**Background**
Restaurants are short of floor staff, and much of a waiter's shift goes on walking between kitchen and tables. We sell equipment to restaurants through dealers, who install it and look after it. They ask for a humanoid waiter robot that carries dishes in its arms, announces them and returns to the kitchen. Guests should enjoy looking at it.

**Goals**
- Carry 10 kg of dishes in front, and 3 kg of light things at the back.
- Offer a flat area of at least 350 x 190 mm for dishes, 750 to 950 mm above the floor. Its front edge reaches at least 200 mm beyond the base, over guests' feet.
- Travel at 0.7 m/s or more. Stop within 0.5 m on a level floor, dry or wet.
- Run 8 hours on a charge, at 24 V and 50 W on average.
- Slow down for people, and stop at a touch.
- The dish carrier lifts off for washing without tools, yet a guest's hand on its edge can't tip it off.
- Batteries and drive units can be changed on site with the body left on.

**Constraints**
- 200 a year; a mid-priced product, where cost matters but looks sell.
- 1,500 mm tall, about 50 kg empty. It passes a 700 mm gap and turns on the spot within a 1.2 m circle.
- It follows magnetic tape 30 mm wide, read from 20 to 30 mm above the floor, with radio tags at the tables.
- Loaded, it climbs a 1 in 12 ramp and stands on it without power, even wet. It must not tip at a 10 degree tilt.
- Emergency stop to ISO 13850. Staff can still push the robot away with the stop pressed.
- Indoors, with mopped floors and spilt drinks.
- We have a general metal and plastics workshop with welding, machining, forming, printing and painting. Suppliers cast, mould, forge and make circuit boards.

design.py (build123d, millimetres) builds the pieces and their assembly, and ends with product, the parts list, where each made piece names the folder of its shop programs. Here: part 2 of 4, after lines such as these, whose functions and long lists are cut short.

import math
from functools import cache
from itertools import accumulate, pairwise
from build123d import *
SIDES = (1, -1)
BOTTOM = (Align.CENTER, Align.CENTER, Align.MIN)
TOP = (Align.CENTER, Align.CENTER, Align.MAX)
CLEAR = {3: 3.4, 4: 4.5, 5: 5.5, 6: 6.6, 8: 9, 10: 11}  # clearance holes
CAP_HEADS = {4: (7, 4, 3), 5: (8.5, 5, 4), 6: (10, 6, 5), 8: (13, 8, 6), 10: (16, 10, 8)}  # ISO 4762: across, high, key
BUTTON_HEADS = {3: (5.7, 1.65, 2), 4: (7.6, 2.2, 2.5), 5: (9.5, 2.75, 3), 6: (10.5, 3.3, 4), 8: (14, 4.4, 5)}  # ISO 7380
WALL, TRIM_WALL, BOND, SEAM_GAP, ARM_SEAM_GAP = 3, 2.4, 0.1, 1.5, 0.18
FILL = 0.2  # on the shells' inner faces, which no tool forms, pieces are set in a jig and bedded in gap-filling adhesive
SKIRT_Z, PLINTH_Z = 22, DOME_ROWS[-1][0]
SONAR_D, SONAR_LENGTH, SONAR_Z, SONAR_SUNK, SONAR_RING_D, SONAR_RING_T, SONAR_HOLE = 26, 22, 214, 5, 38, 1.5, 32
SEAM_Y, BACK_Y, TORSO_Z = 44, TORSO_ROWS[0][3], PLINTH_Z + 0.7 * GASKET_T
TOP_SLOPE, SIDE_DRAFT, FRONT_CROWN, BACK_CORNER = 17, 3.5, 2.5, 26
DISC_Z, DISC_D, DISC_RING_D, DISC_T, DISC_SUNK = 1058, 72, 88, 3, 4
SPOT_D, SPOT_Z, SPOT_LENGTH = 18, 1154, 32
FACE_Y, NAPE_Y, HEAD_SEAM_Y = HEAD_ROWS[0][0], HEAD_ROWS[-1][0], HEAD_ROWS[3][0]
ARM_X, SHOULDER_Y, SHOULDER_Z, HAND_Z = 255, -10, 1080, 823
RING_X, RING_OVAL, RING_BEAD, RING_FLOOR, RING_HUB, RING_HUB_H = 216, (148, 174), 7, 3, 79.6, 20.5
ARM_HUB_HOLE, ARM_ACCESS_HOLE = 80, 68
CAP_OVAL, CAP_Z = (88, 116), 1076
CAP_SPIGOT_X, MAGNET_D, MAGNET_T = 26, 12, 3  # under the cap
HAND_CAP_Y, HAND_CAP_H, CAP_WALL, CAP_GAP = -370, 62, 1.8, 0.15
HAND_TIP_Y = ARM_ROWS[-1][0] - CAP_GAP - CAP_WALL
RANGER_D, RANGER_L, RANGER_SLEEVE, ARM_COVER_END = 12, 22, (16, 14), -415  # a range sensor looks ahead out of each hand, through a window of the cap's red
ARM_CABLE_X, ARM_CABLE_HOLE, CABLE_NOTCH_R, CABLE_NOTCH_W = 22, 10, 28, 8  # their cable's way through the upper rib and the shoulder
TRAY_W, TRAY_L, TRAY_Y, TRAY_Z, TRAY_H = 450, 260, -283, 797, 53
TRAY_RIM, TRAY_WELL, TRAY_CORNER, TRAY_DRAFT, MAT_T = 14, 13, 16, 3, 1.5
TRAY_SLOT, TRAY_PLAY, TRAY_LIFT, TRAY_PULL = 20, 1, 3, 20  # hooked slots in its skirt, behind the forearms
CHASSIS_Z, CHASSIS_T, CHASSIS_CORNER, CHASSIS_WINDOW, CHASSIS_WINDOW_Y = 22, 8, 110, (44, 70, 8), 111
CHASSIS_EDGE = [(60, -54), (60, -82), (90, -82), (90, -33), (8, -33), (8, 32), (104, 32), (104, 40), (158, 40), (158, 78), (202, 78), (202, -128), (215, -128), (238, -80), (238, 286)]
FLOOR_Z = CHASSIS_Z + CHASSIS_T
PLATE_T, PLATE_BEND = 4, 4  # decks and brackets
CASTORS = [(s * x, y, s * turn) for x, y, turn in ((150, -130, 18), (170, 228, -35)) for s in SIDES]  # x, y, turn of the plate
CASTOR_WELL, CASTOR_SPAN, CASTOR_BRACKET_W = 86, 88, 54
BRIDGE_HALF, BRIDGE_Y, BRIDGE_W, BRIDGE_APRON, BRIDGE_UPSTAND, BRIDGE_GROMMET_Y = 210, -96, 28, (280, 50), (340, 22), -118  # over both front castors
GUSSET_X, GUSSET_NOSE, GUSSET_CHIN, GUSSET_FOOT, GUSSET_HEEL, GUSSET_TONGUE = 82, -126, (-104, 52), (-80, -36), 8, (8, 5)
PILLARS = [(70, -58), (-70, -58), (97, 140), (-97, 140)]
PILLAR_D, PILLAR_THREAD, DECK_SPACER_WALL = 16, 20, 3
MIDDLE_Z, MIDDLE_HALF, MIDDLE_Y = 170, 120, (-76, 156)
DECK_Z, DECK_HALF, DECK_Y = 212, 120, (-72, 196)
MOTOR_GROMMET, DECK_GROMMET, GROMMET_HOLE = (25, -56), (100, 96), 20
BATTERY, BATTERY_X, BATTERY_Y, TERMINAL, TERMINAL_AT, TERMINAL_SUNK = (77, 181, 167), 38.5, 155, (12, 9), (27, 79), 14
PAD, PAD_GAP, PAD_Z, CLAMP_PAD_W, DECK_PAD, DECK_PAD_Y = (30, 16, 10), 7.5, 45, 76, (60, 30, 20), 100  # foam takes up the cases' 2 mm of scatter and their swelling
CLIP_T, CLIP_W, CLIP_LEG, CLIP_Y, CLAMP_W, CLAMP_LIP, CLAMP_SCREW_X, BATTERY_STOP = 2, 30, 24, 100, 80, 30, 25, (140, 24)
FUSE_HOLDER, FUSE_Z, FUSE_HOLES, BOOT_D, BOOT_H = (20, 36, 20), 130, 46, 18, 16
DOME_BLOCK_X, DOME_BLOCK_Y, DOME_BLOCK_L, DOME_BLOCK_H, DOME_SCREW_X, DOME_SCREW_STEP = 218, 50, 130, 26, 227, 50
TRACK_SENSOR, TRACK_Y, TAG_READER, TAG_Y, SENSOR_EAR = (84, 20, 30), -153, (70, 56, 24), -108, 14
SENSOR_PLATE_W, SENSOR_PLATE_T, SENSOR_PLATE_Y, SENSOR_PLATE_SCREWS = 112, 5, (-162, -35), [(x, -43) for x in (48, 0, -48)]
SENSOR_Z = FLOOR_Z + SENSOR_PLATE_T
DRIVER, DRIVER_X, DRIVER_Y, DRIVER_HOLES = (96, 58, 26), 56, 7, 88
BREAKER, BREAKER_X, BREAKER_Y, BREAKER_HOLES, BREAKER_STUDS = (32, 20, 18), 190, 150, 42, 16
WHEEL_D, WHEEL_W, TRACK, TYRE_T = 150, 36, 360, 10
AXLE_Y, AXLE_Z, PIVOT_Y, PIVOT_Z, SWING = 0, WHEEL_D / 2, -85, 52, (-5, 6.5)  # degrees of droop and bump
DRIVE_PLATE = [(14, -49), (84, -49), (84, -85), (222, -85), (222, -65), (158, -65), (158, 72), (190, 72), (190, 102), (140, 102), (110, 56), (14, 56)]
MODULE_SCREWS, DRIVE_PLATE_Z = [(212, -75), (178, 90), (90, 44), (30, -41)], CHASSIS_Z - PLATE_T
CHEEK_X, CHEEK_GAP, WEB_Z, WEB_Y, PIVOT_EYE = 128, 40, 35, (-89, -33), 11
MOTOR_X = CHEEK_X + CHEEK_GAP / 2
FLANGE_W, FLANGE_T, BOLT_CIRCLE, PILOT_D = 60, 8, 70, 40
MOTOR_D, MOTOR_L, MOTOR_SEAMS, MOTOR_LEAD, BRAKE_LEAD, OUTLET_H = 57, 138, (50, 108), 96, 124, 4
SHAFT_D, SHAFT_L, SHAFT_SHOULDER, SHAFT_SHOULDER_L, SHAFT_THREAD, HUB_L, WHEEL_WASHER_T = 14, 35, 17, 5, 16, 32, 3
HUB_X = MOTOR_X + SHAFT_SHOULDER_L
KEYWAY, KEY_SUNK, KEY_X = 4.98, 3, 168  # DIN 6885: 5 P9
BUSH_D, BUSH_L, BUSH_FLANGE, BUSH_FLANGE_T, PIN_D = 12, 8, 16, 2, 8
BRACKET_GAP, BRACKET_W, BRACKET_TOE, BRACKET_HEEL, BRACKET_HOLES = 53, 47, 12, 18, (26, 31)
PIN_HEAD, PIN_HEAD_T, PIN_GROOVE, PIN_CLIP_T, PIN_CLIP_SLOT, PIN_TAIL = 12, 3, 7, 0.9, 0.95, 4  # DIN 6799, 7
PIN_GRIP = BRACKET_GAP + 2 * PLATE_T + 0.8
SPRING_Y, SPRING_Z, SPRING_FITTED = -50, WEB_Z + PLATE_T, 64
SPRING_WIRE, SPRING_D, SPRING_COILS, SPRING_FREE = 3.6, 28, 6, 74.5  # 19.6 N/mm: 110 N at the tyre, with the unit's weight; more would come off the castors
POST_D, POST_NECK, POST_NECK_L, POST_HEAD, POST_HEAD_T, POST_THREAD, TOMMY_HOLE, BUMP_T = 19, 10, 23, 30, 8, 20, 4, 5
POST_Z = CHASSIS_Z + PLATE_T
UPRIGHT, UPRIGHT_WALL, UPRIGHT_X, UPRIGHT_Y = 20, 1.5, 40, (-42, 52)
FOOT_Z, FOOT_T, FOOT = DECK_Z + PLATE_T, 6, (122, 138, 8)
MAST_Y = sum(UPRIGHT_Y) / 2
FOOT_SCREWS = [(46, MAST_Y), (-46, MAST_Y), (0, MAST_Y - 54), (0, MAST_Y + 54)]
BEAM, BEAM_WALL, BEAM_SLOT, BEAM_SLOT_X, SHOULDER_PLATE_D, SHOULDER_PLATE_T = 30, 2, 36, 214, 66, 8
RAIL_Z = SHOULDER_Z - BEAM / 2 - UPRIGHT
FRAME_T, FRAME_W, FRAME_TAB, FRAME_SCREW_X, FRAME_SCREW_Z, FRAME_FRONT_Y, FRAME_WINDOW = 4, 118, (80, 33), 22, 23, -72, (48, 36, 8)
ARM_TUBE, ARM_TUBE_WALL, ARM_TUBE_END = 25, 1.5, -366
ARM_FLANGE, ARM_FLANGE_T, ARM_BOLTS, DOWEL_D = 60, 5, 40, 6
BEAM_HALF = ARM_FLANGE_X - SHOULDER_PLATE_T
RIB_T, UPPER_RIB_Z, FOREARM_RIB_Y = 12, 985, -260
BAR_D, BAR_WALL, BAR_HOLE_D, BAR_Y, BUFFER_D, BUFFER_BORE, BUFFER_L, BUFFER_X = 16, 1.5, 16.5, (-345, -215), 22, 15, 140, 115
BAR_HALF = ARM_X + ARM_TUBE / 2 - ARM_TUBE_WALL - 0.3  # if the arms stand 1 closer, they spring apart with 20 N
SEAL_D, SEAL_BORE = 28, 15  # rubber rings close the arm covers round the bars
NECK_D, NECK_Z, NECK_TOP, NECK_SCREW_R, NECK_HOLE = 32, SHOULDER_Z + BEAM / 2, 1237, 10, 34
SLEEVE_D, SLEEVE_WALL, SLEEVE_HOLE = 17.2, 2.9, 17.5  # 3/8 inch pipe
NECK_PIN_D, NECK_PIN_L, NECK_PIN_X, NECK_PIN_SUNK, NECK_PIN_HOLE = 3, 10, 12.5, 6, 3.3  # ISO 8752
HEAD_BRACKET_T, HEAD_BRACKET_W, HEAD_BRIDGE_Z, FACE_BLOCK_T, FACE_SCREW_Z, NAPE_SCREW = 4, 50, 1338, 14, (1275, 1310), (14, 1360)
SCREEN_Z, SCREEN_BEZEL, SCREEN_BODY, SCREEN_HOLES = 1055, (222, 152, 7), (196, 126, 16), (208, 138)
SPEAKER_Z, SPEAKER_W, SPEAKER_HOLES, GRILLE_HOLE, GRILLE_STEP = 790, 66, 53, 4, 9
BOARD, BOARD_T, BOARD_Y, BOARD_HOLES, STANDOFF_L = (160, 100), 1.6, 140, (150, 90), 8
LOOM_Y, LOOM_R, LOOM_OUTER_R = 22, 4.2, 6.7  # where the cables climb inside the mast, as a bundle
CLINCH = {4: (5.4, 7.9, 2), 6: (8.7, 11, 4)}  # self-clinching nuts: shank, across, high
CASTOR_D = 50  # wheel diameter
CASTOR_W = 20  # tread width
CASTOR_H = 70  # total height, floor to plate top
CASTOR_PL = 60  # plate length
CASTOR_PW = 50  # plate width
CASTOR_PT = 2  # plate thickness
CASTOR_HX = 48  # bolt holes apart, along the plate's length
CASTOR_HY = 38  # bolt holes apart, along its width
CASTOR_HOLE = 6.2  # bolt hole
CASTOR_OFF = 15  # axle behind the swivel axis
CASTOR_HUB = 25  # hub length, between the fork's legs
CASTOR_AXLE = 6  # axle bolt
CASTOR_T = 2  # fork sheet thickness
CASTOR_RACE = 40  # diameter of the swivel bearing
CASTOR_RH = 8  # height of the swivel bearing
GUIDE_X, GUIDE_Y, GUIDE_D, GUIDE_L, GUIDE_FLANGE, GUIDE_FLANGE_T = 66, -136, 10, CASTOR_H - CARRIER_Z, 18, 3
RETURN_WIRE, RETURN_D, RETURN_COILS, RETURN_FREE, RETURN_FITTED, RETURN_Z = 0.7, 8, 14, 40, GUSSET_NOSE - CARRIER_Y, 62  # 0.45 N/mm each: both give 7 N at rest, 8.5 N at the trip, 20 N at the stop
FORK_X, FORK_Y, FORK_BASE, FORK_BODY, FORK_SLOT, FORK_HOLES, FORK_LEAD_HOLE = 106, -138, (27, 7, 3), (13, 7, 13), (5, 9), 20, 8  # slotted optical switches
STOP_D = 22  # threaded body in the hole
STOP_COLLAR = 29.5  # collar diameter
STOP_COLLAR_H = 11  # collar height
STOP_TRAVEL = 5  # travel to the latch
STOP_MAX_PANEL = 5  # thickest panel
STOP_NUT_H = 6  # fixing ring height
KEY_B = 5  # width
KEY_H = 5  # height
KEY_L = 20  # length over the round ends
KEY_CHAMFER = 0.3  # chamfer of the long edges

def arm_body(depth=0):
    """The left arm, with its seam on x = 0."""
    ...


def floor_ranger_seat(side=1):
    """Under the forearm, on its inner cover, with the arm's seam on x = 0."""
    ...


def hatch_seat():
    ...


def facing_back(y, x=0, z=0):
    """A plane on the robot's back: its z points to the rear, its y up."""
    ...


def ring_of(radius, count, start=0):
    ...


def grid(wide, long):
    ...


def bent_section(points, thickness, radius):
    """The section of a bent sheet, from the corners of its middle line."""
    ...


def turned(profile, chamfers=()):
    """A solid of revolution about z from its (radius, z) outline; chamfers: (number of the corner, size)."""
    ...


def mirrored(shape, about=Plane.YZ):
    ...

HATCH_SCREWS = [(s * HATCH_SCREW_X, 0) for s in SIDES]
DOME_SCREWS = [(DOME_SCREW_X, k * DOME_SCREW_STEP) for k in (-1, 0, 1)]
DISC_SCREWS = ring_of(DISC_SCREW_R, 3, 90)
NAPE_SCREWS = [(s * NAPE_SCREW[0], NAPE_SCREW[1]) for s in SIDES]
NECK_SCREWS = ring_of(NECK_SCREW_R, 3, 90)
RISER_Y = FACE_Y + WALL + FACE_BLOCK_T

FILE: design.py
def make_head_bracket():
    """Stands on the neck post, carries the face in front and the rear shell behind."""
    t = HEAD_BRACKET_T
    line = [(SHOULDER_Y + 20, NECK_TOP + t / 2), (RISER_Y + t / 2, NECK_TOP + t / 2), (RISER_Y + t / 2, HEAD_BRIDGE_Z), (NAPE_Y - WALL - t / 2, HEAD_BRIDGE_Z), (NAPE_Y - WALL - t / 2, NAPE_SCREW[1] + 10)]
    with BuildPart() as bracket:
        extrude(Plane.YZ * bent_section(line, t, t), amount=HEAD_BRACKET_W / 2, both=True)
        with Locations(*[(x, SHOULDER_Y + y, NECK_TOP) for x, y in NECK_SCREWS]):
            Cylinder(CLEAR[5] / 2, 4 * t, mode=Mode.SUBTRACT)
        with Locations(*[(x, SHOULDER_Y + y, HEAD_BRIDGE_Z) for x, y in NECK_SCREWS]):  # these let a driver through to the screws below
            Cylinder(4.5, 4 * t, mode=Mode.SUBTRACT)
        with Locations(*[facing_back(RISER_Y, 0, z) for z in FACE_SCREW_Z]):
            Cylinder(CLEAR[4] / 2, 4 * t, mode=Mode.SUBTRACT)
        with Locations(*[facing_back(NAPE_Y - WALL, x, z) for x, z in NAPE_SCREWS]):
            Cylinder(2, 4 * t, mode=Mode.SUBTRACT)
    return bracket.part


def make_face_block():
    step = FACE_SCREW_Z[1] - FACE_SCREW_Z[0]
    with BuildPart() as block:
        with BuildSketch():
            RectangleRounded(HEAD_BRACKET_W, step + 25, 6)
        extrude(amount=FACE_BLOCK_T)
        with Locations(*[(0, s * step / 2, FACE_BLOCK_T) for s in SIDES]):
            Cylinder(2.5, 11, align=TOP, mode=Mode.SUBTRACT)
    return block.part


# Arms
ARM_HOLES = {1: [(SHOULDER_Y, SHOULDER_Z, ARM_ACCESS_HOLE)], -1: [(SHOULDER_Y, SHOULDER_Z, ARM_HUB_HOLE), *((y, HAND_Z, BAR_D + 2) for y in BAR_Y)]}  # outer and inner half: y, z, across


@cache
def arm_half(half):
    """The outer (1) or inner (-1) half of the left arm's cover; its tip is trimmed open under the hand cap."""
    with BuildPart(mode=Mode.PRIVATE) as cover:
        add(arm_body())
        add(arm_body(WALL), mode=Mode.SUBTRACT)
        with Locations((50 if half > 0 else -50 - ARM_SEAM_GAP, ARM_COVER_END, HAND_Z)):  # the glue line comes off the inner half
            Box(100, 1000, 1000, align=(Align.CENTER, Align.MIN, Align.CENTER), mode=Mode.INTERSECT)
        with BuildSketch(Plane.YZ):
            for y, z, d in ARM_HOLES[half]:
                with Locations((y, z)):
                    Circle(d / 2)
        extrude(amount=half * 60, mode=Mode.SUBTRACT)
        if half < 0:
            with Locations(floor_ranger_seat()):
                Cylinder(RANGER_D / 2 + BOND, 6 * WALL, mode=Mode.SUBTRACT)
    return cover.part


def make_left_outer_arm_cover():
    return arm_half(1)


def make_left_inner_arm_cover():
    return arm_half(-1)


def make_right_outer_arm_cover():
    return mirrored(arm_half(1))


def make_right_inner_arm_cover():
    return mirrored(arm_half(-1))


def make_shoulder_cap():
    """Covers the hole through which the arm is bolted on: a spigot centres it, and a magnet holds it to the arm tube."""
    with BuildPart() as cap:
        with BuildSketch(Plane.YZ):
            with Locations((SHOULDER_Y, CAP_Z)):
                Ellipse(CAP_OVAL[0] / 2, CAP_OVAL[1] / 2)
        extrude(amount=60)
        add(arm_body(-CAP_GAP), mode=Mode.SUBTRACT)
        with Locations(Plane((0, SHOULDER_Y, SHOULDER_Z), z_dir=(1, 0, 0))):
            add(tube(ARM_ACCESS_HOLE - 1, ARM_ACCESS_HOLE - 1 - 2 * CAP_WALL, 30, CAP_SPIGOT_X))
            add(tube(MAGNET_D + 4, MAGNET_D - 4, 40, ARM_TUBE / 2 + 1))
            Cylinder(MAGNET_D / 2 + BOND, ARM_TUBE / 2 + MAGNET_T + 1, align=BOTTOM, mode=Mode.SUBTRACT)  # the magnet is bonded while it lies on the tube
        add(arm_body(-CAP_GAP - CAP_WALL), mode=Mode.INTERSECT)
    return cap.part


def make_hand_cap():
    """Its sleeve holds a range sensor, flush with its tip."""
    with BuildPart() as cap:
        with BuildSketch(Plane.YZ):
            with Locations((HAND_CAP_Y, HAND_Z)):
                RectangleRounded(100, HAND_CAP_H, 14, align=(Align.MAX, Align.CENTER))
        extrude(amount=60, both=True)
        add(arm_body(-CAP_GAP - CAP_WALL), mode=Mode.INTERSECT)
        add(arm_body(-CAP_GAP), mode=Mode.SUBTRACT)
        with Locations(facing_back(HAND_TIP_Y + CAP_WALL - 0.4, z=HAND_Z)):
            Cylinder(RANGER_SLEEVE[0] / 2, RANGER_SLEEVE[1], align=BOTTOM)
            Cylinder(RANGER_D / 2 + CAP_GAP, 2 * RANGER_L, mode=Mode.SUBTRACT)
    return cap.part


def make_shoulder_ring():
    """An oval bead that lies clear of the torso's side; its hub is bonded into the arm, and comes off with it."""
    a, b, lean = RING_OVAL[1] / 2, RING_OVAL[0] / 2, math.radians(SIDE_DRAFT)
    with BuildPart() as ring:
        for inset, z in ((0, 0), (1.5, 0.55 * RING_BEAD), (7, RING_BEAD)):
            with BuildSketch(Plane.XY.offset(z)):
                Ellipse(a - inset, b - inset)
        loft()
        for inset, z in ((22, RING_FLOOR), (16, RING_BEAD)):
            with BuildSketch(Plane.XY.offset(z)):
                Ellipse(a - inset, b - inset)
        loft(mode=Mode.SUBTRACT)
        with Locations(Plane((0, 0, 0), z_dir=(0, math.sin(lean), math.cos(lean)))):
            Cylinder(RING_HUB / 2, 2 * RING_HUB_H)
            Cylinder(SHOULDER_PLATE_D / 2 + 2, 2 * RING_HUB_H, mode=Mode.SUBTRACT)
        split(bisect_by=Plane.XY)
    return ring.part


def make_upper_arm_rib():
    """Slipped over the arm tube from the front; both halves of the cover are bonded to it."""
    with BuildPart() as rib:
        with Locations((0, SHOULDER_Y, UPPER_RIB_Z)):
            Box(120, 120, RIB_T)
        add(arm_body(WALL + FILL), mode=Mode.INTERSECT)
        with Locations((0, SHOULDER_Y - ARM_TUBE / 2 - 0.2, UPPER_RIB_Z)):
            Box(ARM_TUBE + 0.4, 80, 2 * RIB_T, align=(Align.CENTER, Align.MIN, Align.CENTER), mode=Mode.SUBTRACT)
        with Locations((ARM_CABLE_X, SHOULDER_Y, UPPER_RIB_Z)):
            Cylinder(ARM_CABLE_HOLE / 2, RIB_T, mode=Mode.SUBTRACT)
    return rib.part


def make_forearm_rib():
    with BuildPart() as rib:
        with Locations((0, FOREARM_RIB_Y, HAND_Z)):
            Box(120, RIB_T, 180)
        add(arm_body(WALL + FILL), mode=Mode.INTERSECT)
        with BuildSketch(Plane.XZ.offset(-FOREARM_RIB_Y)):
            with Locations((0, HAND_Z)):
                Rectangle(ARM_TUBE + 0.4, ARM_TUBE + 0.4)
            with Locations(*[(4, HAND_Z + s * 37) for s in SIDES]):
                Circle(15)
        extrude(amount=RIB_T, both=True, mode=Mode.SUBTRACT)
    return rib.part


def square_tube(size, wall, start, end):
    """A length along z."""
    with BuildPart(mode=Mode.PRIVATE) as tube:
        with BuildSketch(Plane.XY.offset(start)):
            RectangleRounded(size, size, 1.5 * wall)
            RectangleRounded(size - 2 * wall, size - 2 * wall, 0.5 * wall, mode=Mode.SUBTRACT)
        extrude(amount=end - start)
    return tube.part


UPPER_TUBE_L, FOREARM_TUBE_L = SHOULDER_Z + ARM_FLANGE / 2 - 5 - HAND_Z, SHOULDER_Y - ARM_TUBE_END
BAR_HOLES = [SHOULDER_Y - y for y in BAR_Y]


def make_upper_arm_tube():
    """From the elbow's mitre up."""
    with BuildPart() as tube:
        add(square_tube(ARM_TUBE, ARM_TUBE_WALL, -ARM_TUBE, UPPER_TUBE_L))
        split(bisect_by=Plane((0, 0, 0), z_dir=(0, 1, 1)))
    return tube.part


def make_left_forearm_tube():
    """From the elbow's mitre forward; the carrier bars enter by its inner wall and end at its outer one."""
    with BuildPart() as tube:
        add(square_tube(ARM_TUBE, ARM_TUBE_WALL, -ARM_TUBE, FOREARM_TUBE_L))
        split(bisect_by=Plane((0, 0, 0), z_dir=(0, -1, 1)))
        with Locations(*[Plane((0, 0, z), z_dir=(-1, 0, 0)) for z in BAR_HOLES]):
            Cylinder(BAR_HOLE_D / 2, ARM_TUBE, align=BOTTOM, mode=Mode.SUBTRACT)
    return tube.part


def make_right_forearm_tube():
    return mirrored(make_left_forearm_tube())


def cable_notch():
    """Open to the rear, so that the cable is laid in with its plug on."""
    with Locations((-CABLE_NOTCH_R - CABLE_NOTCH_W / 2, 0)):
        SlotCenterToCenter(CABLE_NOTCH_W, CABLE_NOTCH_W, mode=Mode.SUBTRACT)


def make_arm_flange():
    with BuildPart() as flange:
        with BuildSketch():
            RectangleRounded(ARM_FLANGE, ARM_FLANGE, 8)
            with GridLocations(ARM_BOLTS, ARM_BOLTS, 2, 2):
                Circle(CLEAR[6] / 2, mode=Mode.SUBTRACT)
            Circle(DOWEL_D / 2 + 0.15, mode=Mode.SUBTRACT)
            cable_notch()
        extrude(amount=ARM_FLANGE_T)
    return flange.part


def make_carrier_bar():
    with BuildPart() as bar:
        Cylinder(BAR_D / 2, 2 * BAR_HALF)
        Cylinder(BAR_D / 2 - BAR_WALL, 2 * BAR_HALF, mode=Mode.SUBTRACT)
    return bar.part


def make_bar_seal():
    return tube(SEAL_D, SEAL_BORE, MAT_T)


def tray_body(depth=0, below=0):
    """The tray as a block with its well, sunk by depth and carried on below its skirt."""
    lean = math.tan(math.radians(TRAY_DRAFT))
    shrink, rim = depth - below * lean, TRAY_H * lean + TRAY_RIM - depth
    with BuildPart(mode=Mode.PRIVATE) as block:
        with BuildSketch(Plane.XY.offset(-below)):
            RectangleRounded(TRAY_W - 2 * shrink, TRAY_L - 2 * shrink, TRAY_CORNER - shrink)
        extrude(amount=TRAY_H - depth + below, taper=TRAY_DRAFT)
        with BuildSketch(Plane.XY.offset(TRAY_H - depth)):
            RectangleRounded(TRAY_W - 2 * rim, TRAY_L - 2 * rim, TRAY_CORNER + depth)
        extrude(amount=-TRAY_WELL, taper=2 * TRAY_DRAFT, mode=Mode.SUBTRACT)
        levels = block.faces().filter_by(Plane.XY).sort_by(Axis.Z)
        fillet(levels[2].edges(), 5.5 - depth)
        fillet(block.faces().filter_by(Plane.XY).sort_by(Axis.Z)[1].edges(), 3 + depth)
    return block.part


def tray_slots():
    """The middle lines of the slots in the skirt's side, from the bar's seat over a hump and out."""
    top = HAND_Z - TRAY_Z + BAR_D / 2 + TRAY_PLAY - TRAY_SLOT / 2
    return [[(y, top), (y, top - TRAY_LIFT), (y + TRAY_PULL, top - TRAY_LIFT), (y + TRAY_PULL, -TRAY_SLOT / 2)] for y in (y - TRAY_Y for y in BAR_Y)]


def make_tray():
    """It rests on the buffers, hooked under the carrier bars so that a hand on its rim can't tip it; raised a little and pulled forward, it lifts off for washing."""
    with BuildPart() as tray:
        add(tray_body())
        add(tray_body(WALL, 1), mode=Mode.SUBTRACT)
        with BuildSketch(Plane.YZ):
            for start, end in (run for slot in tray_slots() for run in pairwise(slot)):
                SlotCenterPoint((Vector(start) + Vector(end)) / 2, end, TRAY_SLOT)
        extrude(amount=TRAY_W, both=True, mode=Mode.SUBTRACT)
    return tray.part


def make_tray_mat():
    """It lies loose in the tray's well, and lifts out for washing."""
    with BuildPart() as mat:
        with BuildSketch():
            RectangleRounded(TRAY_W - 46, TRAY_L - 46, 12)
        extrude(amount=MAT_T)
    return mat.part


# Mast
def make_mast_foot():
    with BuildPart() as foot:
        with BuildSketch():
            RectangleRounded(*FOOT)
            RectangleRounded(44, 60, 8, mode=Mode.SUBTRACT)
            with Locations(*[(x, y - MAST_Y) for x, y in FOOT_SCREWS]):
                Circle(CLEAR[6] / 2, mode=Mode.SUBTRACT)
            with GridLocations(2 * UPRIGHT_X, UPRIGHT_Y[1] - UPRIGHT_Y[0], 2, 2):  # vents of the uprights
                Circle(3, mode=Mode.SUBTRACT)
        extrude(amount=FOOT_T)
    return foot.part


UPRIGHT_L, RAIL_L = RAIL_Z - FOOT_Z - FOOT_T, UPRIGHT_Y[1] - UPRIGHT_Y[0] + UPRIGHT + 10


def make_upright():
    return square_tube(UPRIGHT, UPRIGHT_WALL, 0, UPRIGHT_L)


def make_mast_rail():
    return square_tube(UPRIGHT, UPRIGHT_WALL, -RAIL_L / 2, RAIL_L / 2)


def make_mast_frame():
    """Ties the four uprights; its rear tab takes the back shell and a rack, its front tab the front shell."""
    t, (wide, high), rear = FRAME_T, FRAME_TAB, BACK_Y - WALL
    with BuildPart() as frame:
        extrude(Plane.YZ * bent_section([(FRAME_FRONT_Y + t / 2, t - high), (FRAME_FRONT_Y + t / 2, t / 2), (rear - t / 2, t / 2), (rear - t / 2, high)], t, t), amount=wide / 2, both=True)
        with BuildSketch(Plane((0, MAST_Y, 0))):
            RectangleRounded(FRAME_W, UPRIGHT_Y[1] - UPRIGHT_Y[0] + 38, 6)
        extrude(amount=t)
        with BuildSketch(Plane((0, MAST_Y, 0))):
            with Locations((0, SHOULDER_Y - MAST_Y - 6)):  # lets a key through to the neck screw
                RectangleRounded(*FRAME_WINDOW)
            with Locations((0, LOOM_Y - MAST_Y)):
                Circle(GROMMET_HOLE / 2)
            with GridLocations(2 * UPRIGHT_X, UPRIGHT_Y[1] - UPRIGHT_Y[0], 2, 2):
                RectangleRounded(UPRIGHT + 0.3, UPRIGHT + 0.3, 2)
        extrude(amount=t, mode=Mode.SUBTRACT)
        with Locations(*[facing_back(rear, s * FRAME_SCREW_X, FRAME_SCREW_Z) for s in SIDES]):
            Cylinder(2, 4 * t, mode=Mode.SUBTRACT)
        with Locations(*[facing_back(FRAME_FRONT_Y, s * FRAME_SCREW_X, t - FRAME_SCREW_Z) for s in SIDES]):
            Cylinder(CLEAR[5] / 2, 4 * t, mode=Mode.SUBTRACT)
    return frame.part


def make_shoulder_beam():
    with BuildPart() as beam:
        add(square_tube(BEAM, BEAM_WALL, -BEAM_HALF, BEAM_HALF))
        Cylinder(SLEEVE_HOLE / 2, 2 * BEAM, rotation=(0, 90, 0), mode=Mode.SUBTRACT)
        with Locations(Plane((0, 0, NECK_PIN_X), z_dir=(1, 0, 0))):
            Cylinder(NECK_PIN_HOLE / 2, BEAM, align=BOTTOM, mode=Mode.SUBTRACT)
    return beam.part


def make_neck_sleeve():
    """Welded through the beam and dressed flush, so that the neck screw can't crush it."""
    return tube(SLEEVE_D, SLEEVE_D - 2 * SLEEVE_WALL, BEAM)


def make_shoulder_plate():
    with BuildPart() as plate:
        with BuildSketch():
            Circle(SHOULDER_PLATE_D / 2)
            with GridLocations(ARM_BOLTS, ARM_BOLTS, 2, 2):
                Circle(3, mode=Mode.SUBTRACT)
            Circle(DOWEL_D / 2, mode=Mode.SUBTRACT)
            cable_notch()
        extrude(amount=SHOULDER_PLATE_T)
    return plate.part


# Chassis
BATTERY_FRONT, BATTERY_REAR, BATTERY_SIDE, BATTERY_TOP = BATTERY_Y - BATTERY[1] / 2, BATTERY_Y + BATTERY[1] / 2, BATTERY_X + BATTERY[0] / 2, FLOOR_Z + BATTERY[2]
CLIP_SCREW, CLIP_X, CLAMP_Y = 16, BATTERY_SIDE + PAD_GAP, BATTERY_REAR + PAD_GAP
CLIP_SCREWS = [(s * (CLIP_X + CLIP_SCREW), CLIP_Y) for s in SIDES]
CLAMP_SCREWS = [(s * CLAMP_SCREW_X, CLAMP_Y + CLIP_SCREW) for s in SIDES]
FUSE_SCREWS = [FUSE_Z + s * FUSE_HOLES / 2 for s in SIDES]
PLATE_SCREWS = [(s * x, y) for s in SIDES for x, y in MODULE_SCREWS]
BRACKET_THREADS = [(x, BRACKET_W / 2 + y) for x, y in grid(*BRACKET_HOLES)]
BRACKET_SCREWS = [(CHEEK_X + x, PIVOT_Y + y) for x, y in BRACKET_THREADS]
SENSOR_SCREWS = [(s * (size[0] + SENSOR_EAR) / 2, y) for size, y in ((TRACK_SENSOR, TRACK_Y), (TAG_READER, TAG_Y)) for s in SIDES]
SKIRT_SCREWS = [(s * x, DOME_BLOCK_Y + y) for s in SIDES for x, y in DOME_SCREWS]
DRIVER_SCREWS = [(s * DRIVER_X + k * DRIVER_HOLES / 2, DRIVER_Y) for s in SIDES for k in SIDES]
BOARD_SCREWS = [(x, BOARD_Y + y) for x, y in grid(*BOARD_HOLES)]
BREAKER_SCREWS = [(BREAKER_X + s * BREAKER_HOLES / 2, BREAKER_Y) for s in SIDES]
FORK_SCREWS = [(s * FORK_X + k * FORK_HOLES / 2, FORK_Y) for s in SIDES for k in SIDES]


def castor_screws(x, y, turn):
    return [(x + p.X, y + p.Y) for p in (Vector(corner).rotate(Axis.Z, turn) for corner in grid(CASTOR_HX, CASTOR_HY))]


def holes(d, places):
    with Locations(*places):
        Circle(d / 2, mode=Mode.SUBTRACT)


def both_sides(x, y):
    return [(s * x, y) for s in SIDES]


def rounded(corners, radius):
    with BuildSketch(mode=Mode.PRIVATE) as outline:
        Polygon(*corners, align=None)
        fillet(outline.vertices(), radius)
    return outline.sketch


def make_chassis_plate():
    with BuildPart() as plate:
        with BuildSketch() as outline:
            Polygon(*CHASSIS_EDGE, *((-x, y) for x, y in CHASSIS_EDGE[::-1]), align=None)
            fillet(outline.vertices().sort_by(Axis.Y)[:-2], 3)
            fillet(outline.vertices().group_by(Axis.Y)[-1], CHASSIS_CORNER)
            with Locations(*[at(x, y, turn=turn) for x, y, turn in CASTORS[2:]]):  # the wells are open, so that the castors stand right behind the skirt
                Circle(CASTOR_WELL / 2, mode=Mode.SUBTRACT)
                Rectangle(CASTOR_WELL, CASTOR_WELL, align=(Align.CENTER, Align.MIN), mode=Mode.SUBTRACT)
            with Locations(*both_sides(BATTERY_X, CHASSIS_WINDOW_Y)):  # these save weight; the batteries cover them
                RectangleRounded(*CHASSIS_WINDOW, mode=Mode.SUBTRACT)
            holes(CLEAR[8], PILLARS)
            holes(CLEAR[5], SKIRT_SCREWS)
            holes(6, PLATE_SCREWS)
            holes(5, CLIP_SCREWS + CLAMP_SCREWS)
            holes(4, SENSOR_PLATE_SCREWS + BREAKER_SCREWS)
        extrude(amount=CHASSIS_T)
    return plate.part


BRIDGE_THREADS = {6: [place for castor in CASTORS[:2] for place in castor_screws(*castor)], 5: both_sides(GUIDE_X, GUIDE_Y), 3: FORK_SCREWS}


def make_castor_bridge():
    """Carries both front castors and the bumper's slide. Its legs stand on the chassis plate's rails, two gussets prop its middle, and its rear edge is bent up for stiffness."""
    t, x, high = PLATE_T, BRIDGE_HALF - PLATE_T / 2, CASTOR_H - FLOOR_Z
    rear = BRIDGE_Y + PLATE_BEND + t / 2
    with BuildPart() as bridge:
        extrude(Plane.XZ.offset(-BRIDGE_Y) * bent_section([(-x, -high), (-x, t / 2), (x, t / 2), (x, -high)], t, PLATE_BEND), amount=BRIDGE_W, dir=(0, -1, 0))
        extrude(Plane.YZ * bent_section([(BRIDGE_Y - BRIDGE_W, t / 2), (rear, t / 2), (rear, BRIDGE_UPSTAND[1])], t, PLATE_BEND), amount=BRIDGE_UPSTAND[0] / 2, both=True)
        with BuildSketch():
            with Locations((0, BRIDGE_Y)):
                Rectangle(*BRIDGE_APRON, align=(Align.CENTER, Align.MAX))
            with Locations(*[at(x, y, turn=turn) for x, y, turn in CASTORS[:2]]):
                RectangleRounded(CASTOR_PL, CASTOR_PW, 6)
        extrude(amount=t)
        with BuildSketch():
            for d, places in {**BRIDGE_THREADS, FORK_LEAD_HOLE: both_sides(FORK_X, FORK_Y), GROMMET_HOLE: [(0, BRIDGE_GROMMET_Y)]}.items():
                with Locations(*places):
                    Circle(d / 2)
        extrude(amount=t, mode=Mode.SUBTRACT)
    return bridge.part


def make_bridge_gusset():
    """Leads the front pillar's load into the castor bridge; its nose is the bumper's stop, with a tongue for the spring."""
    toe, heel = GUSSET_FOOT
    with BuildPart() as gusset:
        with BuildSketch() as outline:
            Polygon((toe, FLOOR_Z), (heel, FLOOR_Z), (heel, FLOOR_Z + GUSSET_HEEL), (BRIDGE_Y, CASTOR_H), (GUSSET_NOSE, CASTOR_H), (GUSSET_NOSE, GUSSET_CHIN[1]), GUSSET_CHIN, align=None)
            with Locations((GUSSET_NOSE, RETURN_Z)):
                Rectangle(*GUSSET_TONGUE, align=(Align.MAX, Align.CENTER))
            chamfer(outline.vertices().group_by(Axis.X)[0], 1)
        extrude(amount=PLATE_T)
    return gusset.part


def make_sensor_plate():
    """Plastic: it holds the tag reader and the track sensor 25 or more from the chassis plate's steel."""
    front, rear = SENSOR_PLATE_Y
    with BuildPart() as plate:
        with BuildSketch():
            with Locations((0, front)):
                RectangleRounded(SENSOR_PLATE_W, rear - front, 5, align=(Align.CENTER, Align.MIN))
            with Locations((0, TRACK_Y - 5)):
                RectangleRounded(TRACK_SENSOR[0] + 1, TRACK_SENSOR[1] + 11, 2, mode=Mode.SUBTRACT)
            with Locations((0, TAG_Y)):
                RectangleRounded(TAG_READER[0] + 1, TAG_READER[1] + 1, 2, mode=Mode.SUBTRACT)
            holes(CLEAR[4], SENSOR_SCREWS + SENSOR_PLATE_SCREWS)
        extrude(amount=SENSOR_PLATE_T)
    return plate.part


def make_castor_bracket():
    t, x, high = PLATE_T, (CASTOR_SPAN + PLATE_T) / 2, CASTOR_H - FLOOR_Z
    with BuildPart() as bracket:
        extrude(Plane.XZ * bent_section([(-x, -high), (-x, t / 2), (x, t / 2), (x, -high)], t, t), amount=CASTOR_BRACKET_W / 2, both=True)
        with GridLocations(CASTOR_HX, CASTOR_HY, 2, 2):
            Cylinder(3, 4 * t, mode=Mode.SUBTRACT)
    return bracket.part


def make_middle_deck():
    """Carries the drivers; its fork holds the batteries upright."""
    with BuildPart() as deck:
        with BuildSketch():
            with Locations((0, MIDDLE_Y[0])):
                RectangleRounded(2 * MIDDLE_HALF, MIDDLE_Y[1] - MIDDLE_Y[0], 25, align=(Align.CENTER, Align.MIN))
            with Locations((0, BATTERY_Y)):
                RectangleRounded(2 * BATTERY_SIDE + PAD_GAP, BATTERY[1] + 2 * PAD_GAP, 2, mode=Mode.SUBTRACT)
            holes(CLEAR[8], PILLARS)
            holes(GROMMET_HOLE, both_sides(*MOTOR_GROMMET))
            holes(4, DRIVER_SCREWS)
        extrude(amount=PLATE_T)
    return deck.part


def make_top_deck():
    with BuildPart() as deck:
        with BuildSketch():
            with Locations((0, DECK_Y[0])):
                RectangleRounded(2 * DECK_HALF, DECK_Y[1] - DECK_Y[0], 20, align=(Align.CENTER, Align.MIN))
            holes(CLEAR[8], PILLARS)
            holes(GROMMET_HOLE, both_sides(*DECK_GROMMET))
            holes(CLINCH[6][0], FOOT_SCREWS)
            holes(9, DRIVER_SCREWS)  # these let a driver through to the screws below
            holes(3, BOARD_SCREWS)
        extrude(amount=PLATE_T)
    return deck.part


PILLAR_L, DECK_SPACER_L = MIDDLE_Z - FLOOR_Z, DECK_Z - MIDDLE_Z - PLATE_T


def make_pillar():
    with BuildPart() as pillar:
        Cylinder(PILLAR_D / 2, PILLAR_L, align=BOTTOM)
        chamfer(pillar.edges().filter_by(GeomType.CIRCLE), 0.5)
        with Locations((0, 0, 0), (0, 0, PILLAR_L - PILLAR_THREAD)):
            Cylinder(4, PILLAR_THREAD, align=BOTTOM, mode=Mode.SUBTRACT)
    return pillar.part


def make_deck_spacer():
    with BuildPart() as spacer:
        Cylinder(PILLAR_D / 2, DECK_SPACER_L, align=BOTTOM)
        Cylinder(PILLAR_D / 2 - DECK_SPACER_WALL, DECK_SPACER_L, align=BOTTOM, mode=Mode.SUBTRACT)
    return spacer.part


def make_battery_clip():
    t = CLIP_T
    with BuildPart() as clip:
        extrude(Plane.XZ * bent_section([(CLIP_LEG, t / 2), (t / 2, t / 2), (t / 2, CLIP_LEG)], t, t), amount=CLIP_W / 2, both=True)
        with Locations((CLIP_SCREW, 0, 0)):
            Cylinder(CLEAR[5] / 2, 4 * t, mode=Mode.SUBTRACT)
    return clip.part


def clamp_tail(depth=0):
    """The plane of the clamp's tail, in the clamp's own frame, so deep under the hatch's inner face."""
    face = hatch_seat()
    return Plane(face.origin - face.z_dir * (WALL + FILL + depth) - Vector(face.origin.X, CLAMP_Y, FLOOR_Z), x_dir=(-1, 0, 0), z_dir=(0, face.z_dir.Y, face.z_dir.Z))

def make_battery_clamp():
    """Hooks over both batteries from behind, and its tail takes the hatch's screws; with both off, the batteries slide out one by one."""
    t, high = CLIP_T, BATTERY[2] + PAD_GAP + CLIP_T / 2
    tail = clamp_tail(t / 2)
    middle, up = Vector(tail.origin.Y, tail.origin.Z), Vector(tail.y_dir.Y, tail.y_dir.Z)
    with BuildPart() as clamp:
        extrude(Plane.YZ * bent_section([middle + up * 10, middle + up * (t / 2 - middle.Y) / up.Y, (t / 2, t / 2), (t / 2, high), (-CLAMP_LIP - PAD_GAP, high)], t, t), amount=CLAMP_W / 2, both=True)
        with Locations(*[(s * CLAMP_SCREW_X, CLIP_SCREW, 0) for s in SIDES]):
            Cylinder(CLEAR[5] / 2, 4 * t, mode=Mode.SUBTRACT)
        with Locations(tail), Locations(*HATCH_SCREWS):
            Cylinder(CLINCH[4][0] / 2, 2 * t, mode=Mode.SUBTRACT)
        with Locations(*[facing_back(0, z=z - FLOOR_Z) for z in FUSE_SCREWS]):
            Cylinder(1.5, 4 * t, mode=Mode.SUBTRACT)
    return clamp.part


def make_battery_stop():
    """Welded on edge across the chassis plate, ahead of the batteries."""
    with BuildPart() as stop:
        with BuildSketch() as outline:
            Rectangle(*BATTERY_STOP, align=(Align.CENTER, Align.MIN))
            fillet(outline.vertices().group_by(Axis.Y)[-1], 4)
        extrude(amount=PLATE_T)
    return stop.part


def pad(size):
    with BuildPart() as foam:
        with BuildSketch():
            RectangleRounded(*size[:2], 2)
        extrude(amount=size[2])
    return foam.part


def make_battery_pad():
    return pad(PAD)


def make_clamp_pad():
    """Bears on both batteries; one lies on the clamp's back, one under its lip."""
    return pad((CLAMP_PAD_W, *PAD[1:]))


def make_deck_pad():
    """Holds the batteries' front ends down."""
    return pad(DECK_PAD)


# Drive module
FLANGE_SCREWS = ring_of(BOLT_CIRCLE / 2, 4, 45)


def make_drive_plate():
    """Turned over, it serves the other side."""
    with BuildPart() as plate:
        with BuildSketch():
            add(rounded(DRIVE_PLATE, 6))
            holes(CLEAR[6], [*MODULE_SCREWS, (CHEEK_X, SPRING_Y)])
            holes(CLEAR[5], BRACKET_SCREWS)
        extrude(amount=PLATE_T)
    return plate.part


PIVOT_AT = (PIVOT_Y - AXLE_Y, PIVOT_Z - AXLE_Z)  # from the wheel's axis


@cache
def make_left_swing_arm():
    """A channel whose web seats the spring; its outer cheek runs on to carry the gearmotor. With the pivot low, braking lightens the wheel and doesn't lift the robot."""
    t, x, half, web, (start, end) = PLATE_T, (CHEEK_GAP + PLATE_T) / 2, FLANGE_W / 2 + 1, WEB_Z - AXLE_Z, (y - AXLE_Y for y in WEB_Y)
    nose, brow = PIVOT_AT[0] - PIVOT_EYE, PIVOT_AT[1] + PIVOT_EYE
    with BuildPart() as arm:
        extrude(Plane.XZ * bent_section([(-x, brow), (-x, web + t / 2), (x, web + t / 2), (x, half)], t, PLATE_BEND), amount=-nose, both=True)
        with BuildSketch(Plane.YZ) as cheek:
            Polygon((start, web), (end, web), (end, -half), (half, -half), (half, half), (-half, half), (PIVOT_AT[0], brow), (nose, brow), (nose, -half), (start, -half), align=None)
            fillet(cheek.vertices().filter_by(lambda corner: corner.X > end or corner.X == nose), 5)
            holes(PILOT_D + 0.3, [(0, 0)])
            holes(4, FLANGE_SCREWS)
            holes(BUSH_D, [PIVOT_AT])
        extrude(amount=CHEEK_GAP, both=True, mode=Mode.INTERSECT)
        with Locations((0, end, 0)):
            Box(CHEEK_GAP, 2 * FLANGE_W, 2 * FLANGE_W, align=(Align.MAX, Align.MIN, Align.CENTER), mode=Mode.SUBTRACT)
        with BuildSketch(Plane((0, SPRING_Y - AXLE_Y, web))):
            SlotOverall(POST_NECK + 6, POST_NECK + 1, rotation=90)
        extrude(amount=t, mode=Mode.SUBTRACT)
    return arm.part


def make_right_swing_arm():
    return mirrored(make_left_swing_arm())


def make_pivot_bracket():
    """Its ears lean forward, clear of the front castor's sweep; its foot runs back under the spring's post."""
    t, x, high, eye = PLATE_T, BRACKET_GAP / 2 + PLATE_T / 2, PIVOT_Z - CHASSIS_Z, PIVOT_EYE
    with BuildPart() as bracket:
        extrude(Plane.XZ * bent_section([(-x, high + eye), (-x, t / 2), (x, t / 2), (x, high + eye)], t, PLATE_BEND), amount=BRACKET_W, both=True)
        with BuildSketch(Plane.YZ) as ear:
            Polygon((0, 0), (BRACKET_W, 0), (BRACKET_W, BRACKET_HEEL), (eye, high + eye), (-eye, high + eye), (-eye, high - eye / 2), (0, BRACKET_TOE), align=None)
            fillet(ear.vertices().filter_by(lambda corner: corner.Y > BRACKET_HEEL), 8)
            holes(PIN_D, [(0, high)])
        extrude(amount=BRACKET_GAP, both=True, mode=Mode.INTERSECT)
        with Locations(*BRACKET_THREADS):
            Cylinder(2.5, 4 * t, mode=Mode.SUBTRACT)
        with Locations((0, SPRING_Y - PIVOT_Y)):
            Cylinder(CLEAR[6] / 2, 4 * t, mode=Mode.SUBTRACT)
    return bracket.part


PIN_R = PIN_D / 2 - 0.02
PIN_PROFILE = [(0, PIN_HEAD_T), (PIN_HEAD / 2, PIN_HEAD_T), (PIN_HEAD / 2, 0), (PIN_R, 0), (PIN_R, -PIN_GRIP - PIN_TAIL), (0, -PIN_GRIP - PIN_TAIL)]


def make_pivot_pin():
    with BuildPart() as pin:
        add(turned(PIN_PROFILE, [(1, 0.5), (4, 0.8)]))
        with BuildSketch(Plane.XY.offset(-PIN_GRIP)):
            Circle(PIN_D)
            Circle(PIN_GROOVE / 2, mode=Mode.SUBTRACT)
        extrude(amount=-PIN_CLIP_SLOT, mode=Mode.SUBTRACT)
    return pin.part


POST_SHANK = SPRING_Z + SPRING_FITTED - POST_Z
POST_L = POST_SHANK + POST_HEAD_T


def make_spring_post():
    """Its screw takes 9 turns before the spring bears, and then draws it down on to the pivot bracket; a bar through the head holds it meanwhile. Its shoulder backs the upper bump ring."""
    profile = [(0, 0), (POST_NECK / 2, 0), (POST_NECK / 2, POST_NECK_L), (POST_D / 2, POST_NECK_L), (POST_D / 2, POST_SHANK), (POST_HEAD / 2, POST_SHANK), (POST_HEAD / 2, POST_L), (0, POST_L)]
    with BuildPart() as post:
        add(turned(profile, [(1, 0.5), (3, 0.5), (6, 0.5)]))
        Cylinder(3, POST_THREAD, align=BOTTOM, mode=Mode.SUBTRACT)
        with Locations((0, 0, POST_L - POST_HEAD_T / 2)):
            Cylinder(TOMMY_HOLE / 2, POST_HEAD, rotation=(0, 90, 0), mode=Mode.SUBTRACT)
    return post.part


def make_spring():
    return tube(SPRING_D, SPRING_D - 2 * SPRING_WIRE, SPRING_FITTED)


def make_bump_ring():
    return tube(POST_D, POST_NECK - 0.6, BUMP_T)


# Boards
def make_control_board():
    with BuildPart() as board:
        with BuildSketch():
            RectangleRounded(*BOARD, 3)
            holes(3.2, grid(*BOARD_HOLES))
        extrude(amount=BOARD_T)
    return board.part


def make_light_board():
    with BuildPart() as board:
        with BuildSketch():
            Circle(DISC_RING_D / 2)
            holes(3.2, DISC_SCREWS)
        extrude(amount=BOARD_T)
    return board.part


# Standard parts
def tube(outside, bore, length, start=0):
    with BuildPart(mode=Mode.PRIVATE) as piece:
        with BuildSketch(Plane.XY.offset(start)):
            Circle(outside / 2)
            Circle(bore / 2, mode=Mode.SUBTRACT)
        extrude(amount=length)
    return piece.part


@cache
def screw(d, length, button=False):
    across, high, key = (BUTTON_HEADS if button else CAP_HEADS)[d]
    with BuildPart() as piece:
        Cylinder(across / 2, high, align=BOTTOM)
        fillet(piece.edges().group_by(Axis.Z)[-1], 0.7 * high if button else 0.1 * d)
        Cylinder(d / 2, length, align=TOP)
        with BuildSketch(Plane.XY.offset(high)):
            RegularPolygon(key / 2, 6, major_radius=False)
        extrude(amount=-0.6 * high, mode=Mode.SUBTRACT)
    return piece.part


def nut(d, flats, high, start=0):
    with BuildPart() as piece:
        with BuildSketch(Plane.XY.offset(start)):
            RegularPolygon(flats / 2, 6, major_radius=False)
            Circle(d / 2, mode=Mode.SUBTRACT)
        extrude(amount=high)
    return piece.part


def make_lock_nut():
    with BuildPart() as piece:
        add(nut(4, 7, 3.2))
        add(tube(6.6, 4, 5))
    return piece.part


def make_dowel():
    with BuildPart() as pin:
        Cylinder(DOWEL_D / 2, 12, align=BOTTOM)
        chamfer(pin.edges().filter_by(GeomType.CIRCLE), 0.6)
    return pin.part


def clinch_nut(d):
    shank, across, high = CLINCH[d]
    return turned([(d / 2, -0.9), (shank / 2, -0.9), (shank / 2, 0), (across / 2, 0), (across / 2, high), (d / 2, high)])


def make_neck_pin():
    with BuildPart() as pin:
        add(turned([(0.9, 0), (NECK_PIN_D / 2, 0), (NECK_PIN_D / 2, NECK_PIN_L), (0.9, NECK_PIN_L)], [(1, 0.3), (2, 0.3)]))
        Box(NECK_PIN_D, 0.3, NECK_PIN_L, align=(Align.MIN, Align.CENTER, Align.MIN), mode=Mode.SUBTRACT)
    return pin.part


def make_magnet():
    with BuildPart() as magnet:
        Cylinder(MAGNET_D / 2, MAGNET_T, align=BOTTOM)
        chamfer(magnet.edges().filter_by(GeomType.CIRCLE), 0.2)
    return magnet.part


def make_standoff():
    with BuildPart() as piece:
        with BuildSketch():
            RegularPolygon(2.75, 6, major_radius=False)
        extrude(amount=STANDOFF_L)
        Cylinder(1.5, 6, align=TOP)
        with Locations((0, 0, STANDOFF_L)):
            Cylinder(1.5, 6, align=TOP, mode=Mode.SUBTRACT)
    return piece.part


def make_e_clip():
    with BuildPart() as clip:
        with BuildSketch():
            Circle(PIN_GROOVE)
            Circle(PIN_GROOVE / 2, mode=Mode.SUBTRACT)
            Rectangle(PIN_GROOVE + 1, 5.8, align=(Align.MIN, Align.CENTER), mode=Mode.SUBTRACT)
        extrude(amount=PIN_CLIP_T)
    return clip.part


def make_bush():
    return turned([(PIN_D / 2, BUSH_FLANGE_T), (BUSH_FLANGE / 2, BUSH_FLANGE_T), (BUSH_FLANGE / 2, 0), (BUSH_D / 2, 0), (BUSH_D / 2, BUSH_FLANGE_T - BUSH_L), (PIN_D / 2, BUSH_FLANGE_T - BUSH_L)], [(4, 0.4)])


def make_key():
    with BuildPart() as key:
        with BuildSketch():
            SlotOverall(KEY_L, KEY_B)
        extrude(amount=KEY_H)
        chamfer(key.faces().sort_by(Axis.Z)[0].edges() + key.faces().sort_by(Axis.Z)[-1].edges(), KEY_CHAMFER)
    return key.part


def make_grommet():
    """A slit nylon snap bush: it opens to take the cables, and its barb springs out under the plate."""
    r, t = GROMMET_HOLE / 2 - 0.1, PLATE_T
    with BuildPart() as bush:
        add(turned([(r - 1.4, -3), (r - 0.4, -3), (r + 0.6, -0.4), (r + 0.6, 0), (r, 0), (r, t), (r + 2, t), (r + 2, t + 1.5), (r - 1.4, t + 1.5)], [(8, 0.6)]))
        Box(GROMMET_HOLE, 3.5, 4 * t, align=(Align.MIN, Align.CENTER, Align.CENTER), mode=Mode.SUBTRACT)
    return bush.part


def make_terminal_boot():
    """Stretched over a battery's terminal; the lead leaves it at 45 degrees."""
    with BuildPart() as boot:
        Cylinder(BOOT_D / 2, BOOT_H, align=BOTTOM)
        fillet(boot.edges().group_by(Axis.Z)[-1], 3)
        Cylinder(TERMINAL[0] / 2 - 0.2, TERMINAL[1] + 4, align=BOTTOM, mode=Mode.SUBTRACT)
        with Locations(Plane((0, 0, TERMINAL[1]), z_dir=(1, 0, 1))):
            Cylinder(2.2, BOOT_D, align=BOTTOM, mode=Mode.SUBTRACT)
    return boot.part


# Bought units
SHAFT_SUNK = 15


def make_gearmotor():
    """Gearhead, motor and spring-applied brake, from the flange back; the gearhead's two ball bearings carry the wheel."""
    with BuildPart() as motor:
        with BuildSketch():
            RectangleRounded(FLANGE_W, FLANGE_W, 4)
            holes(CLEAR[4], FLANGE_SCREWS)
        extrude(amount=-FLANGE_T)
        Cylinder(MOTOR_D / 2, MOTOR_L, align=TOP)
        chamfer(motor.edges().group_by(Axis.Z)[0], 2)
        add([tube(MOTOR_D + 2, MOTOR_D - 2, 1, -z) for z in MOTOR_SEAMS], mode=Mode.SUBTRACT)
        Cylinder(PILOT_D / 2, 3, align=BOTTOM)
        with Locations(*[Plane((0, 0, -z), z_dir=(1, 0, 0)) for z in (MOTOR_LEAD, BRAKE_LEAD)]):  # sockets for the cables
            Cylinder(6, MOTOR_D / 2 + OUTLET_H, align=BOTTOM)
        Cylinder(SHAFT_SHOULDER / 2 + 0.05, 2 * SHAFT_SUNK, mode=Mode.SUBTRACT)
    return motor.part


def make_gearmotor_shaft():
    inside, r = 0.1 - SHAFT_SUNK, SHAFT_D / 2 - 0.01
    with BuildPart() as shaft:
        add(turned([(0, inside), (SHAFT_SHOULDER / 2, inside), (SHAFT_SHOULDER / 2, SHAFT_SHOULDER_L), (r, SHAFT_SHOULDER_L), (r, SHAFT_L), (0, SHAFT_L)], [(4, 0.8)]))
        with BuildSketch(Plane.YZ.offset(SHAFT_D / 2 - KEY_SUNK)):
            with Locations((0, KEY_X - MOTOR_X)):
                SlotOverall(KEY_L, KEYWAY, rotation=90)
        extrude(amount=KEY_H, mode=Mode.SUBTRACT)
        with Locations((0, 0, SHAFT_L)):
            Cylinder(3, SHAFT_THREAD, align=TOP, mode=Mode.SUBTRACT)
    return shaft.part


def make_wheel_centre():
    """z runs from the hub's inner face outward."""
    rim, inner, outer, web = WHEEL_D / 2 - TYRE_T, TRACK / 2 - WHEEL_W / 2 - HUB_X, TRACK / 2 + WHEEL_W / 2 - HUB_X, (HUB_L - 9, HUB_L - 2)
    profile = [(SHAFT_D / 2, 0), (14, 0), (15, web[0]), (rim - 5, web[0]), (rim - 4, inner), (rim, inner), (rim, outer), (rim - 4, outer), (rim - 5, web[1]), (15, web[1]), (14, HUB_L), (SHAFT_D / 2, HUB_L)]
    with BuildPart() as wheel:
        add(turned(profile, [(0, 0.5)]))
        Box(SHAFT_D / 2 + KEY_H - KEY_SUNK + 0.3, KEY_B, HUB_L, align=(Align.MIN, Align.CENTER, Align.MIN), mode=Mode.SUBTRACT)
        with PolarLocations(40, 6):
            Cylinder(11, 2 * HUB_L, mode=Mode.SUBTRACT)
    return wheel.part


def make_tyre():
    with BuildPart() as tyre:
        add(tube(WHEEL_D, WHEEL_D - 2 * TYRE_T, WHEEL_W, -WHEEL_W / 2))
        fillet(tyre.edges().filter_by(GeomType.CIRCLE).group_by(SortBy.RADIUS)[-1], 5)
    return tyre.part


def make_castor_plate():
    with BuildPart() as plate:
        with Locations((0, 0, -CASTOR_PT / 2)):
            Box(CASTOR_PL, CASTOR_PW, CASTOR_PT)
        fillet(plate.edges().filter_by(Axis.Z), 2.5 * CASTOR_PT)
        with GridLocations(CASTOR_HX, CASTOR_HY, 2, 2):
            Hole(CASTOR_HOLE / 2)
        with Locations((0, 0, -CASTOR_PT)):  # upper ball race
            Cone(0.36 * CASTOR_RACE, 0.46 * CASTOR_RACE, 0.45 * CASTOR_RH, rotation=(180, 0, 0), align=(Align.CENTER, Align.CENTER, Align.MIN))
        floor = CASTOR_PT + CASTOR_RH + CASTOR_T
        with Locations((0, 0, -floor / 2 - 0.2)):  # king pin, riveted under the fork
            Cylinder(CASTOR_AXLE / 2 + 1, floor + 0.4 - CASTOR_PT)
        with Locations((0, 0, -floor - 0.2)):
            Cone(0.8 * CASTOR_AXLE + 1, 0.6 * CASTOR_AXLE, 0.3 * CASTOR_AXLE, rotation=(180, 0, 0), align=(Align.CENTER, Align.CENTER, Align.MIN))
        Cylinder(0.8 * CASTOR_AXLE, CASTOR_PT, mode=Mode.SUBTRACT)  # the pin's head lies sunk in the plate
    return plate.part


def make_castor_fork():
    top, axle = -CASTOR_PT - CASTOR_RH, CASTOR_D / 2 - CASTOR_H
    with BuildPart() as fork:
        with BuildSketch(Plane.YZ):  # bent sheet: a crown and two legs
            with Locations((0, top - CASTOR_H)):
                RectangleRounded(CASTOR_HUB + 2 * CASTOR_T, 2 * CASTOR_H, 2.5 * CASTOR_T)
                RectangleRounded(CASTOR_HUB, 2 * CASTOR_H - 2 * CASTOR_T, 1.5 * CASTOR_T, mode=Mode.SUBTRACT)
        extrude(amount=2 * CASTOR_D, both=True)
        with BuildSketch(Plane.XZ):  # outline from the side
            with Locations((-CASTOR_OFF, axle)):
                Circle(1.3 * CASTOR_AXLE)
            with Locations((0, top - CASTOR_RH / 2)):
                Rectangle(CASTOR_RACE, CASTOR_RH)
            make_hull()
        extrude(amount=CASTOR_D, both=True, mode=Mode.INTERSECT)
        with Locations((0, 0, top)):  # lower ball race
            Cone(CASTOR_RACE / 2, 0.46 * CASTOR_RACE, 0.5 * CASTOR_RH, align=(Align.CENTER, Align.CENTER, Align.MIN))
        with Locations((0, 0, top)):
            Cylinder(CASTOR_AXLE / 2 + 1.1, 3 * CASTOR_RH, mode=Mode.SUBTRACT)
        with Locations(Location((-CASTOR_OFF, 0, axle), (90, 0, 0))):
            Cylinder(CASTOR_AXLE / 2, CASTOR_HUB + 2 * CASTOR_T + 1.6 * CASTOR_AXLE)
        for side in (-1, 1):  # bolt head and nut
            with BuildSketch(Plane((-CASTOR_OFF, side * (CASTOR_HUB / 2 + CASTOR_T), axle), (1, 0, 0), (0, side, 0))):
                RegularPolygon(0.8 * CASTOR_AXLE, 6, major_radius=False)
            extrude(amount=0.65 * CASTOR_AXLE)
    return fork.part


def make_castor_wheel():
    with BuildPart() as wheel:
        with Locations(Location((-CASTOR_OFF, 0, CASTOR_D / 2 - CASTOR_H), (90, 0, 0))):
            Cylinder(CASTOR_D / 2, CASTOR_W)
        fillet(wheel.edges().filter_by(GeomType.CIRCLE), 0.16 * CASTOR_W)
        for side in (-1, 1):
            with Locations(Location((-CASTOR_OFF, side * CASTOR_W / 2, CASTOR_D / 2 - CASTOR_H), (90, 0, 0))):
                Cylinder(0.38 * CASTOR_D, 0.06 * CASTOR_W, mode=Mode.SUBTRACT)  # the rim lies in from the tread
                Cylinder(0.33 * CASTOR_D, 0.6 * CASTOR_W, mode=Mode.SUBTRACT)
        with Locations(Location((-CASTOR_OFF, 0, CASTOR_D / 2 - CASTOR_H), (90, 0, 0))):
            Cylinder(0.9 * CASTOR_AXLE + 2, CASTOR_HUB - 0.4)
            Cylinder(CASTOR_AXLE / 2 + 0.1, 2 * CASTOR_HUB, mode=Mode.SUBTRACT)
    return wheel.part


def make_battery():
    with BuildPart() as battery:
        Box(*BATTERY, align=BOTTOM)
        fillet(battery.edges().filter_by(Axis.Z), 3)
        chamfer(battery.edges().group_by(Axis.Z)[-1], 2)
        with Locations(*[(TERMINAL_AT[0], s * TERMINAL_AT[1], BATTERY[2] - TERMINAL_SUNK) for s in SIDES]):
            Box(26, 26, TERMINAL_SUNK, align=BOTTOM, mode=Mode.SUBTRACT)
            Cylinder(TERMINAL[0] / 2, TERMINAL[1], align=BOTTOM)  # M5 terminals
    return battery.part


def floor_sensor(size):
    """It hangs through the sensor plate on two ears."""
    with BuildPart() as sensor:
        with Locations((0, 0, SKIRT_Z - SENSOR_Z)):
            Box(*size, align=BOTTOM)
        fillet(sensor.edges().filter_by(Axis.Z), 3)
        with BuildSketch():
            RectangleRounded(size[0] + 2 * SENSOR_EAR, 14, 4)
            holes(CLEAR[4], both_sides((size[0] + SENSOR_EAR) / 2, 0))
        extrude(amount=3)
    return sensor.part


def make_driver():
    long, wide, high = DRIVER
    with BuildPart() as driver:
        with BuildSketch():
            Rectangle(long, wide)
            holes(CLEAR[4], both_sides(DRIVER_HOLES / 2, 0))
        extrude(amount=3)
        Box(long - 18, wide, high, align=BOTTOM)
        with Locations((0, 0, high)):  # cooling fins
            with GridLocations(8, 0, 9, 1):
                Box(4, wide, 4, align=TOP, mode=Mode.SUBTRACT)
    return driver.part


def make_breaker():
    with BuildPart() as breaker:
        with BuildSketch():
            RectangleRounded(BREAKER_HOLES + 10, 14, 4)
            holes(CLEAR[4], both_sides(BREAKER_HOLES / 2, 0))
        extrude(amount=3)
        Box(*BREAKER, align=BOTTOM)
        with Locations(*[(s * BREAKER_STUDS / 2, 0, BREAKER[2]) for s in SIDES]):
            Cylinder(2.5, 6, align=BOTTOM)  # terminal studs
    return breaker.part


def make_fuse_holder():
    """The fuse lies under its cap; a tab on each side takes a push-on plug."""
    wide, long, high = FUSE_HOLDER
    with BuildPart() as holder:
        with BuildSketch():
            RectangleRounded(12, FUSE_HOLES + 10, 4)
            holes(CLEAR[3], [(0, s * FUSE_HOLES / 2) for s in SIDES])
        extrude(amount=3)
        Box(wide, long, high, align=BOTTOM)
        chamfer(holder.edges().group_by(Axis.Z)[-1], 2)
    return holder.part


def make_bumper_switch():
    """A beam crosses its slot; the lead leaves through its foot."""
    with BuildPart() as switch:
        with BuildSketch():
            RectangleRounded(*FORK_BASE[:2], 3)
            holes(CLEAR[3], both_sides(FORK_HOLES / 2, 0))
        extrude(amount=FORK_BASE[2])
        Box(*FORK_BODY, align=BOTTOM)
        with Locations((0, 0, FORK_BODY[2])):
            Box(FORK_SLOT[0], FORK_BODY[1], FORK_SLOT[1], align=TOP, mode=Mode.SUBTRACT)
    return switch.part


def make_range_sensor():
    with BuildPart() as sensor:
        Cylinder(RANGER_D / 2, RANGER_L, align=TOP)
        chamfer(sensor.edges().filter_by(GeomType.CIRCLE), 0.3)
    return sensor.part


def make_sonar():
    r = SONAR_D / 2
    return turned([(0, -0.5), (r - 3, -0.5), (r - 2.5, 0), (r, 0), (r, -SONAR_LENGTH), (0, -SONAR_LENGTH)], [(4, 1)])


def make_return_sensor():
    with BuildPart() as sensor:
        Cylinder(SPOT_D / 2 - BOND, SPOT_LENGTH, align=TOP)
        Cylinder(SPOT_D / 2 - BOND, 2, align=BOTTOM)
        fillet(sensor.edges().group_by(Axis.Z)[-1], 1.8)
    return sensor.part


def make_screen():
    with BuildPart() as screen:
        with BuildSketch():
            RectangleRounded(*SCREEN_BEZEL[:2], 8)
        extrude(amount=SCREEN_BEZEL[2])
        chamfer(screen.edges().group_by(Axis.Z)[-1], 1.5)
        with BuildSketch():
            RectangleRounded(*SCREEN_BODY[:2], 8)
        extrude(amount=-SCREEN_BODY[2])
        with Locations((0, 0, SCREEN_BEZEL[2])):  # the 8 inch glass
            Box(176, 100, 1, align=TOP, mode=Mode.SUBTRACT)
        with Locations(*grid(*SCREEN_HOLES)):
            Cylinder(2, 6, align=BOTTOM, mode=Mode.SUBTRACT)
    return screen.part


def make_speaker():
    """Its gasket lies on the shell; the sound goes to +z."""
    with BuildPart() as speaker:
        with BuildSketch():
            RectangleRounded(SPEAKER_W, SPEAKER_W, 6)
            holes(3.6, grid(SPEAKER_HOLES, SPEAKER_HOLES))
        extrude(amount=-3)
        add(turned([(0, -3), (30, -3), (18, -22), (22.5, -22), (22.5, -36), (0, -36)]))
        add(turned([(0, 0), (28, 0), (27, -5), (9, -14), (0, -12)]), mode=Mode.SUBTRACT)
    return speaker.part


def make_stop_body():
    with BuildPart() as body:
        Cylinder(STOP_COLLAR / 2, STOP_COLLAR_H, align=(Align.CENTER, Align.CENTER, Align.MIN))
        fillet(body.edges().group_by(Axis.Z)[-1], 1.2)
        Cylinder(STOP_D / 2, STOP_MAX_PANEL + STOP_NUT_H + 2, rotation=(180, 0, 0), align=(Align.CENTER, Align.CENTER, Align.MIN))
        with Locations((0, 0, STOP_COLLAR_H)):
            Cylinder(0.41 * STOP_D + 0.15, 2 * STOP_TRAVEL + 2, mode=Mode.SUBTRACT)  # the head's stem slides here
    return body.part
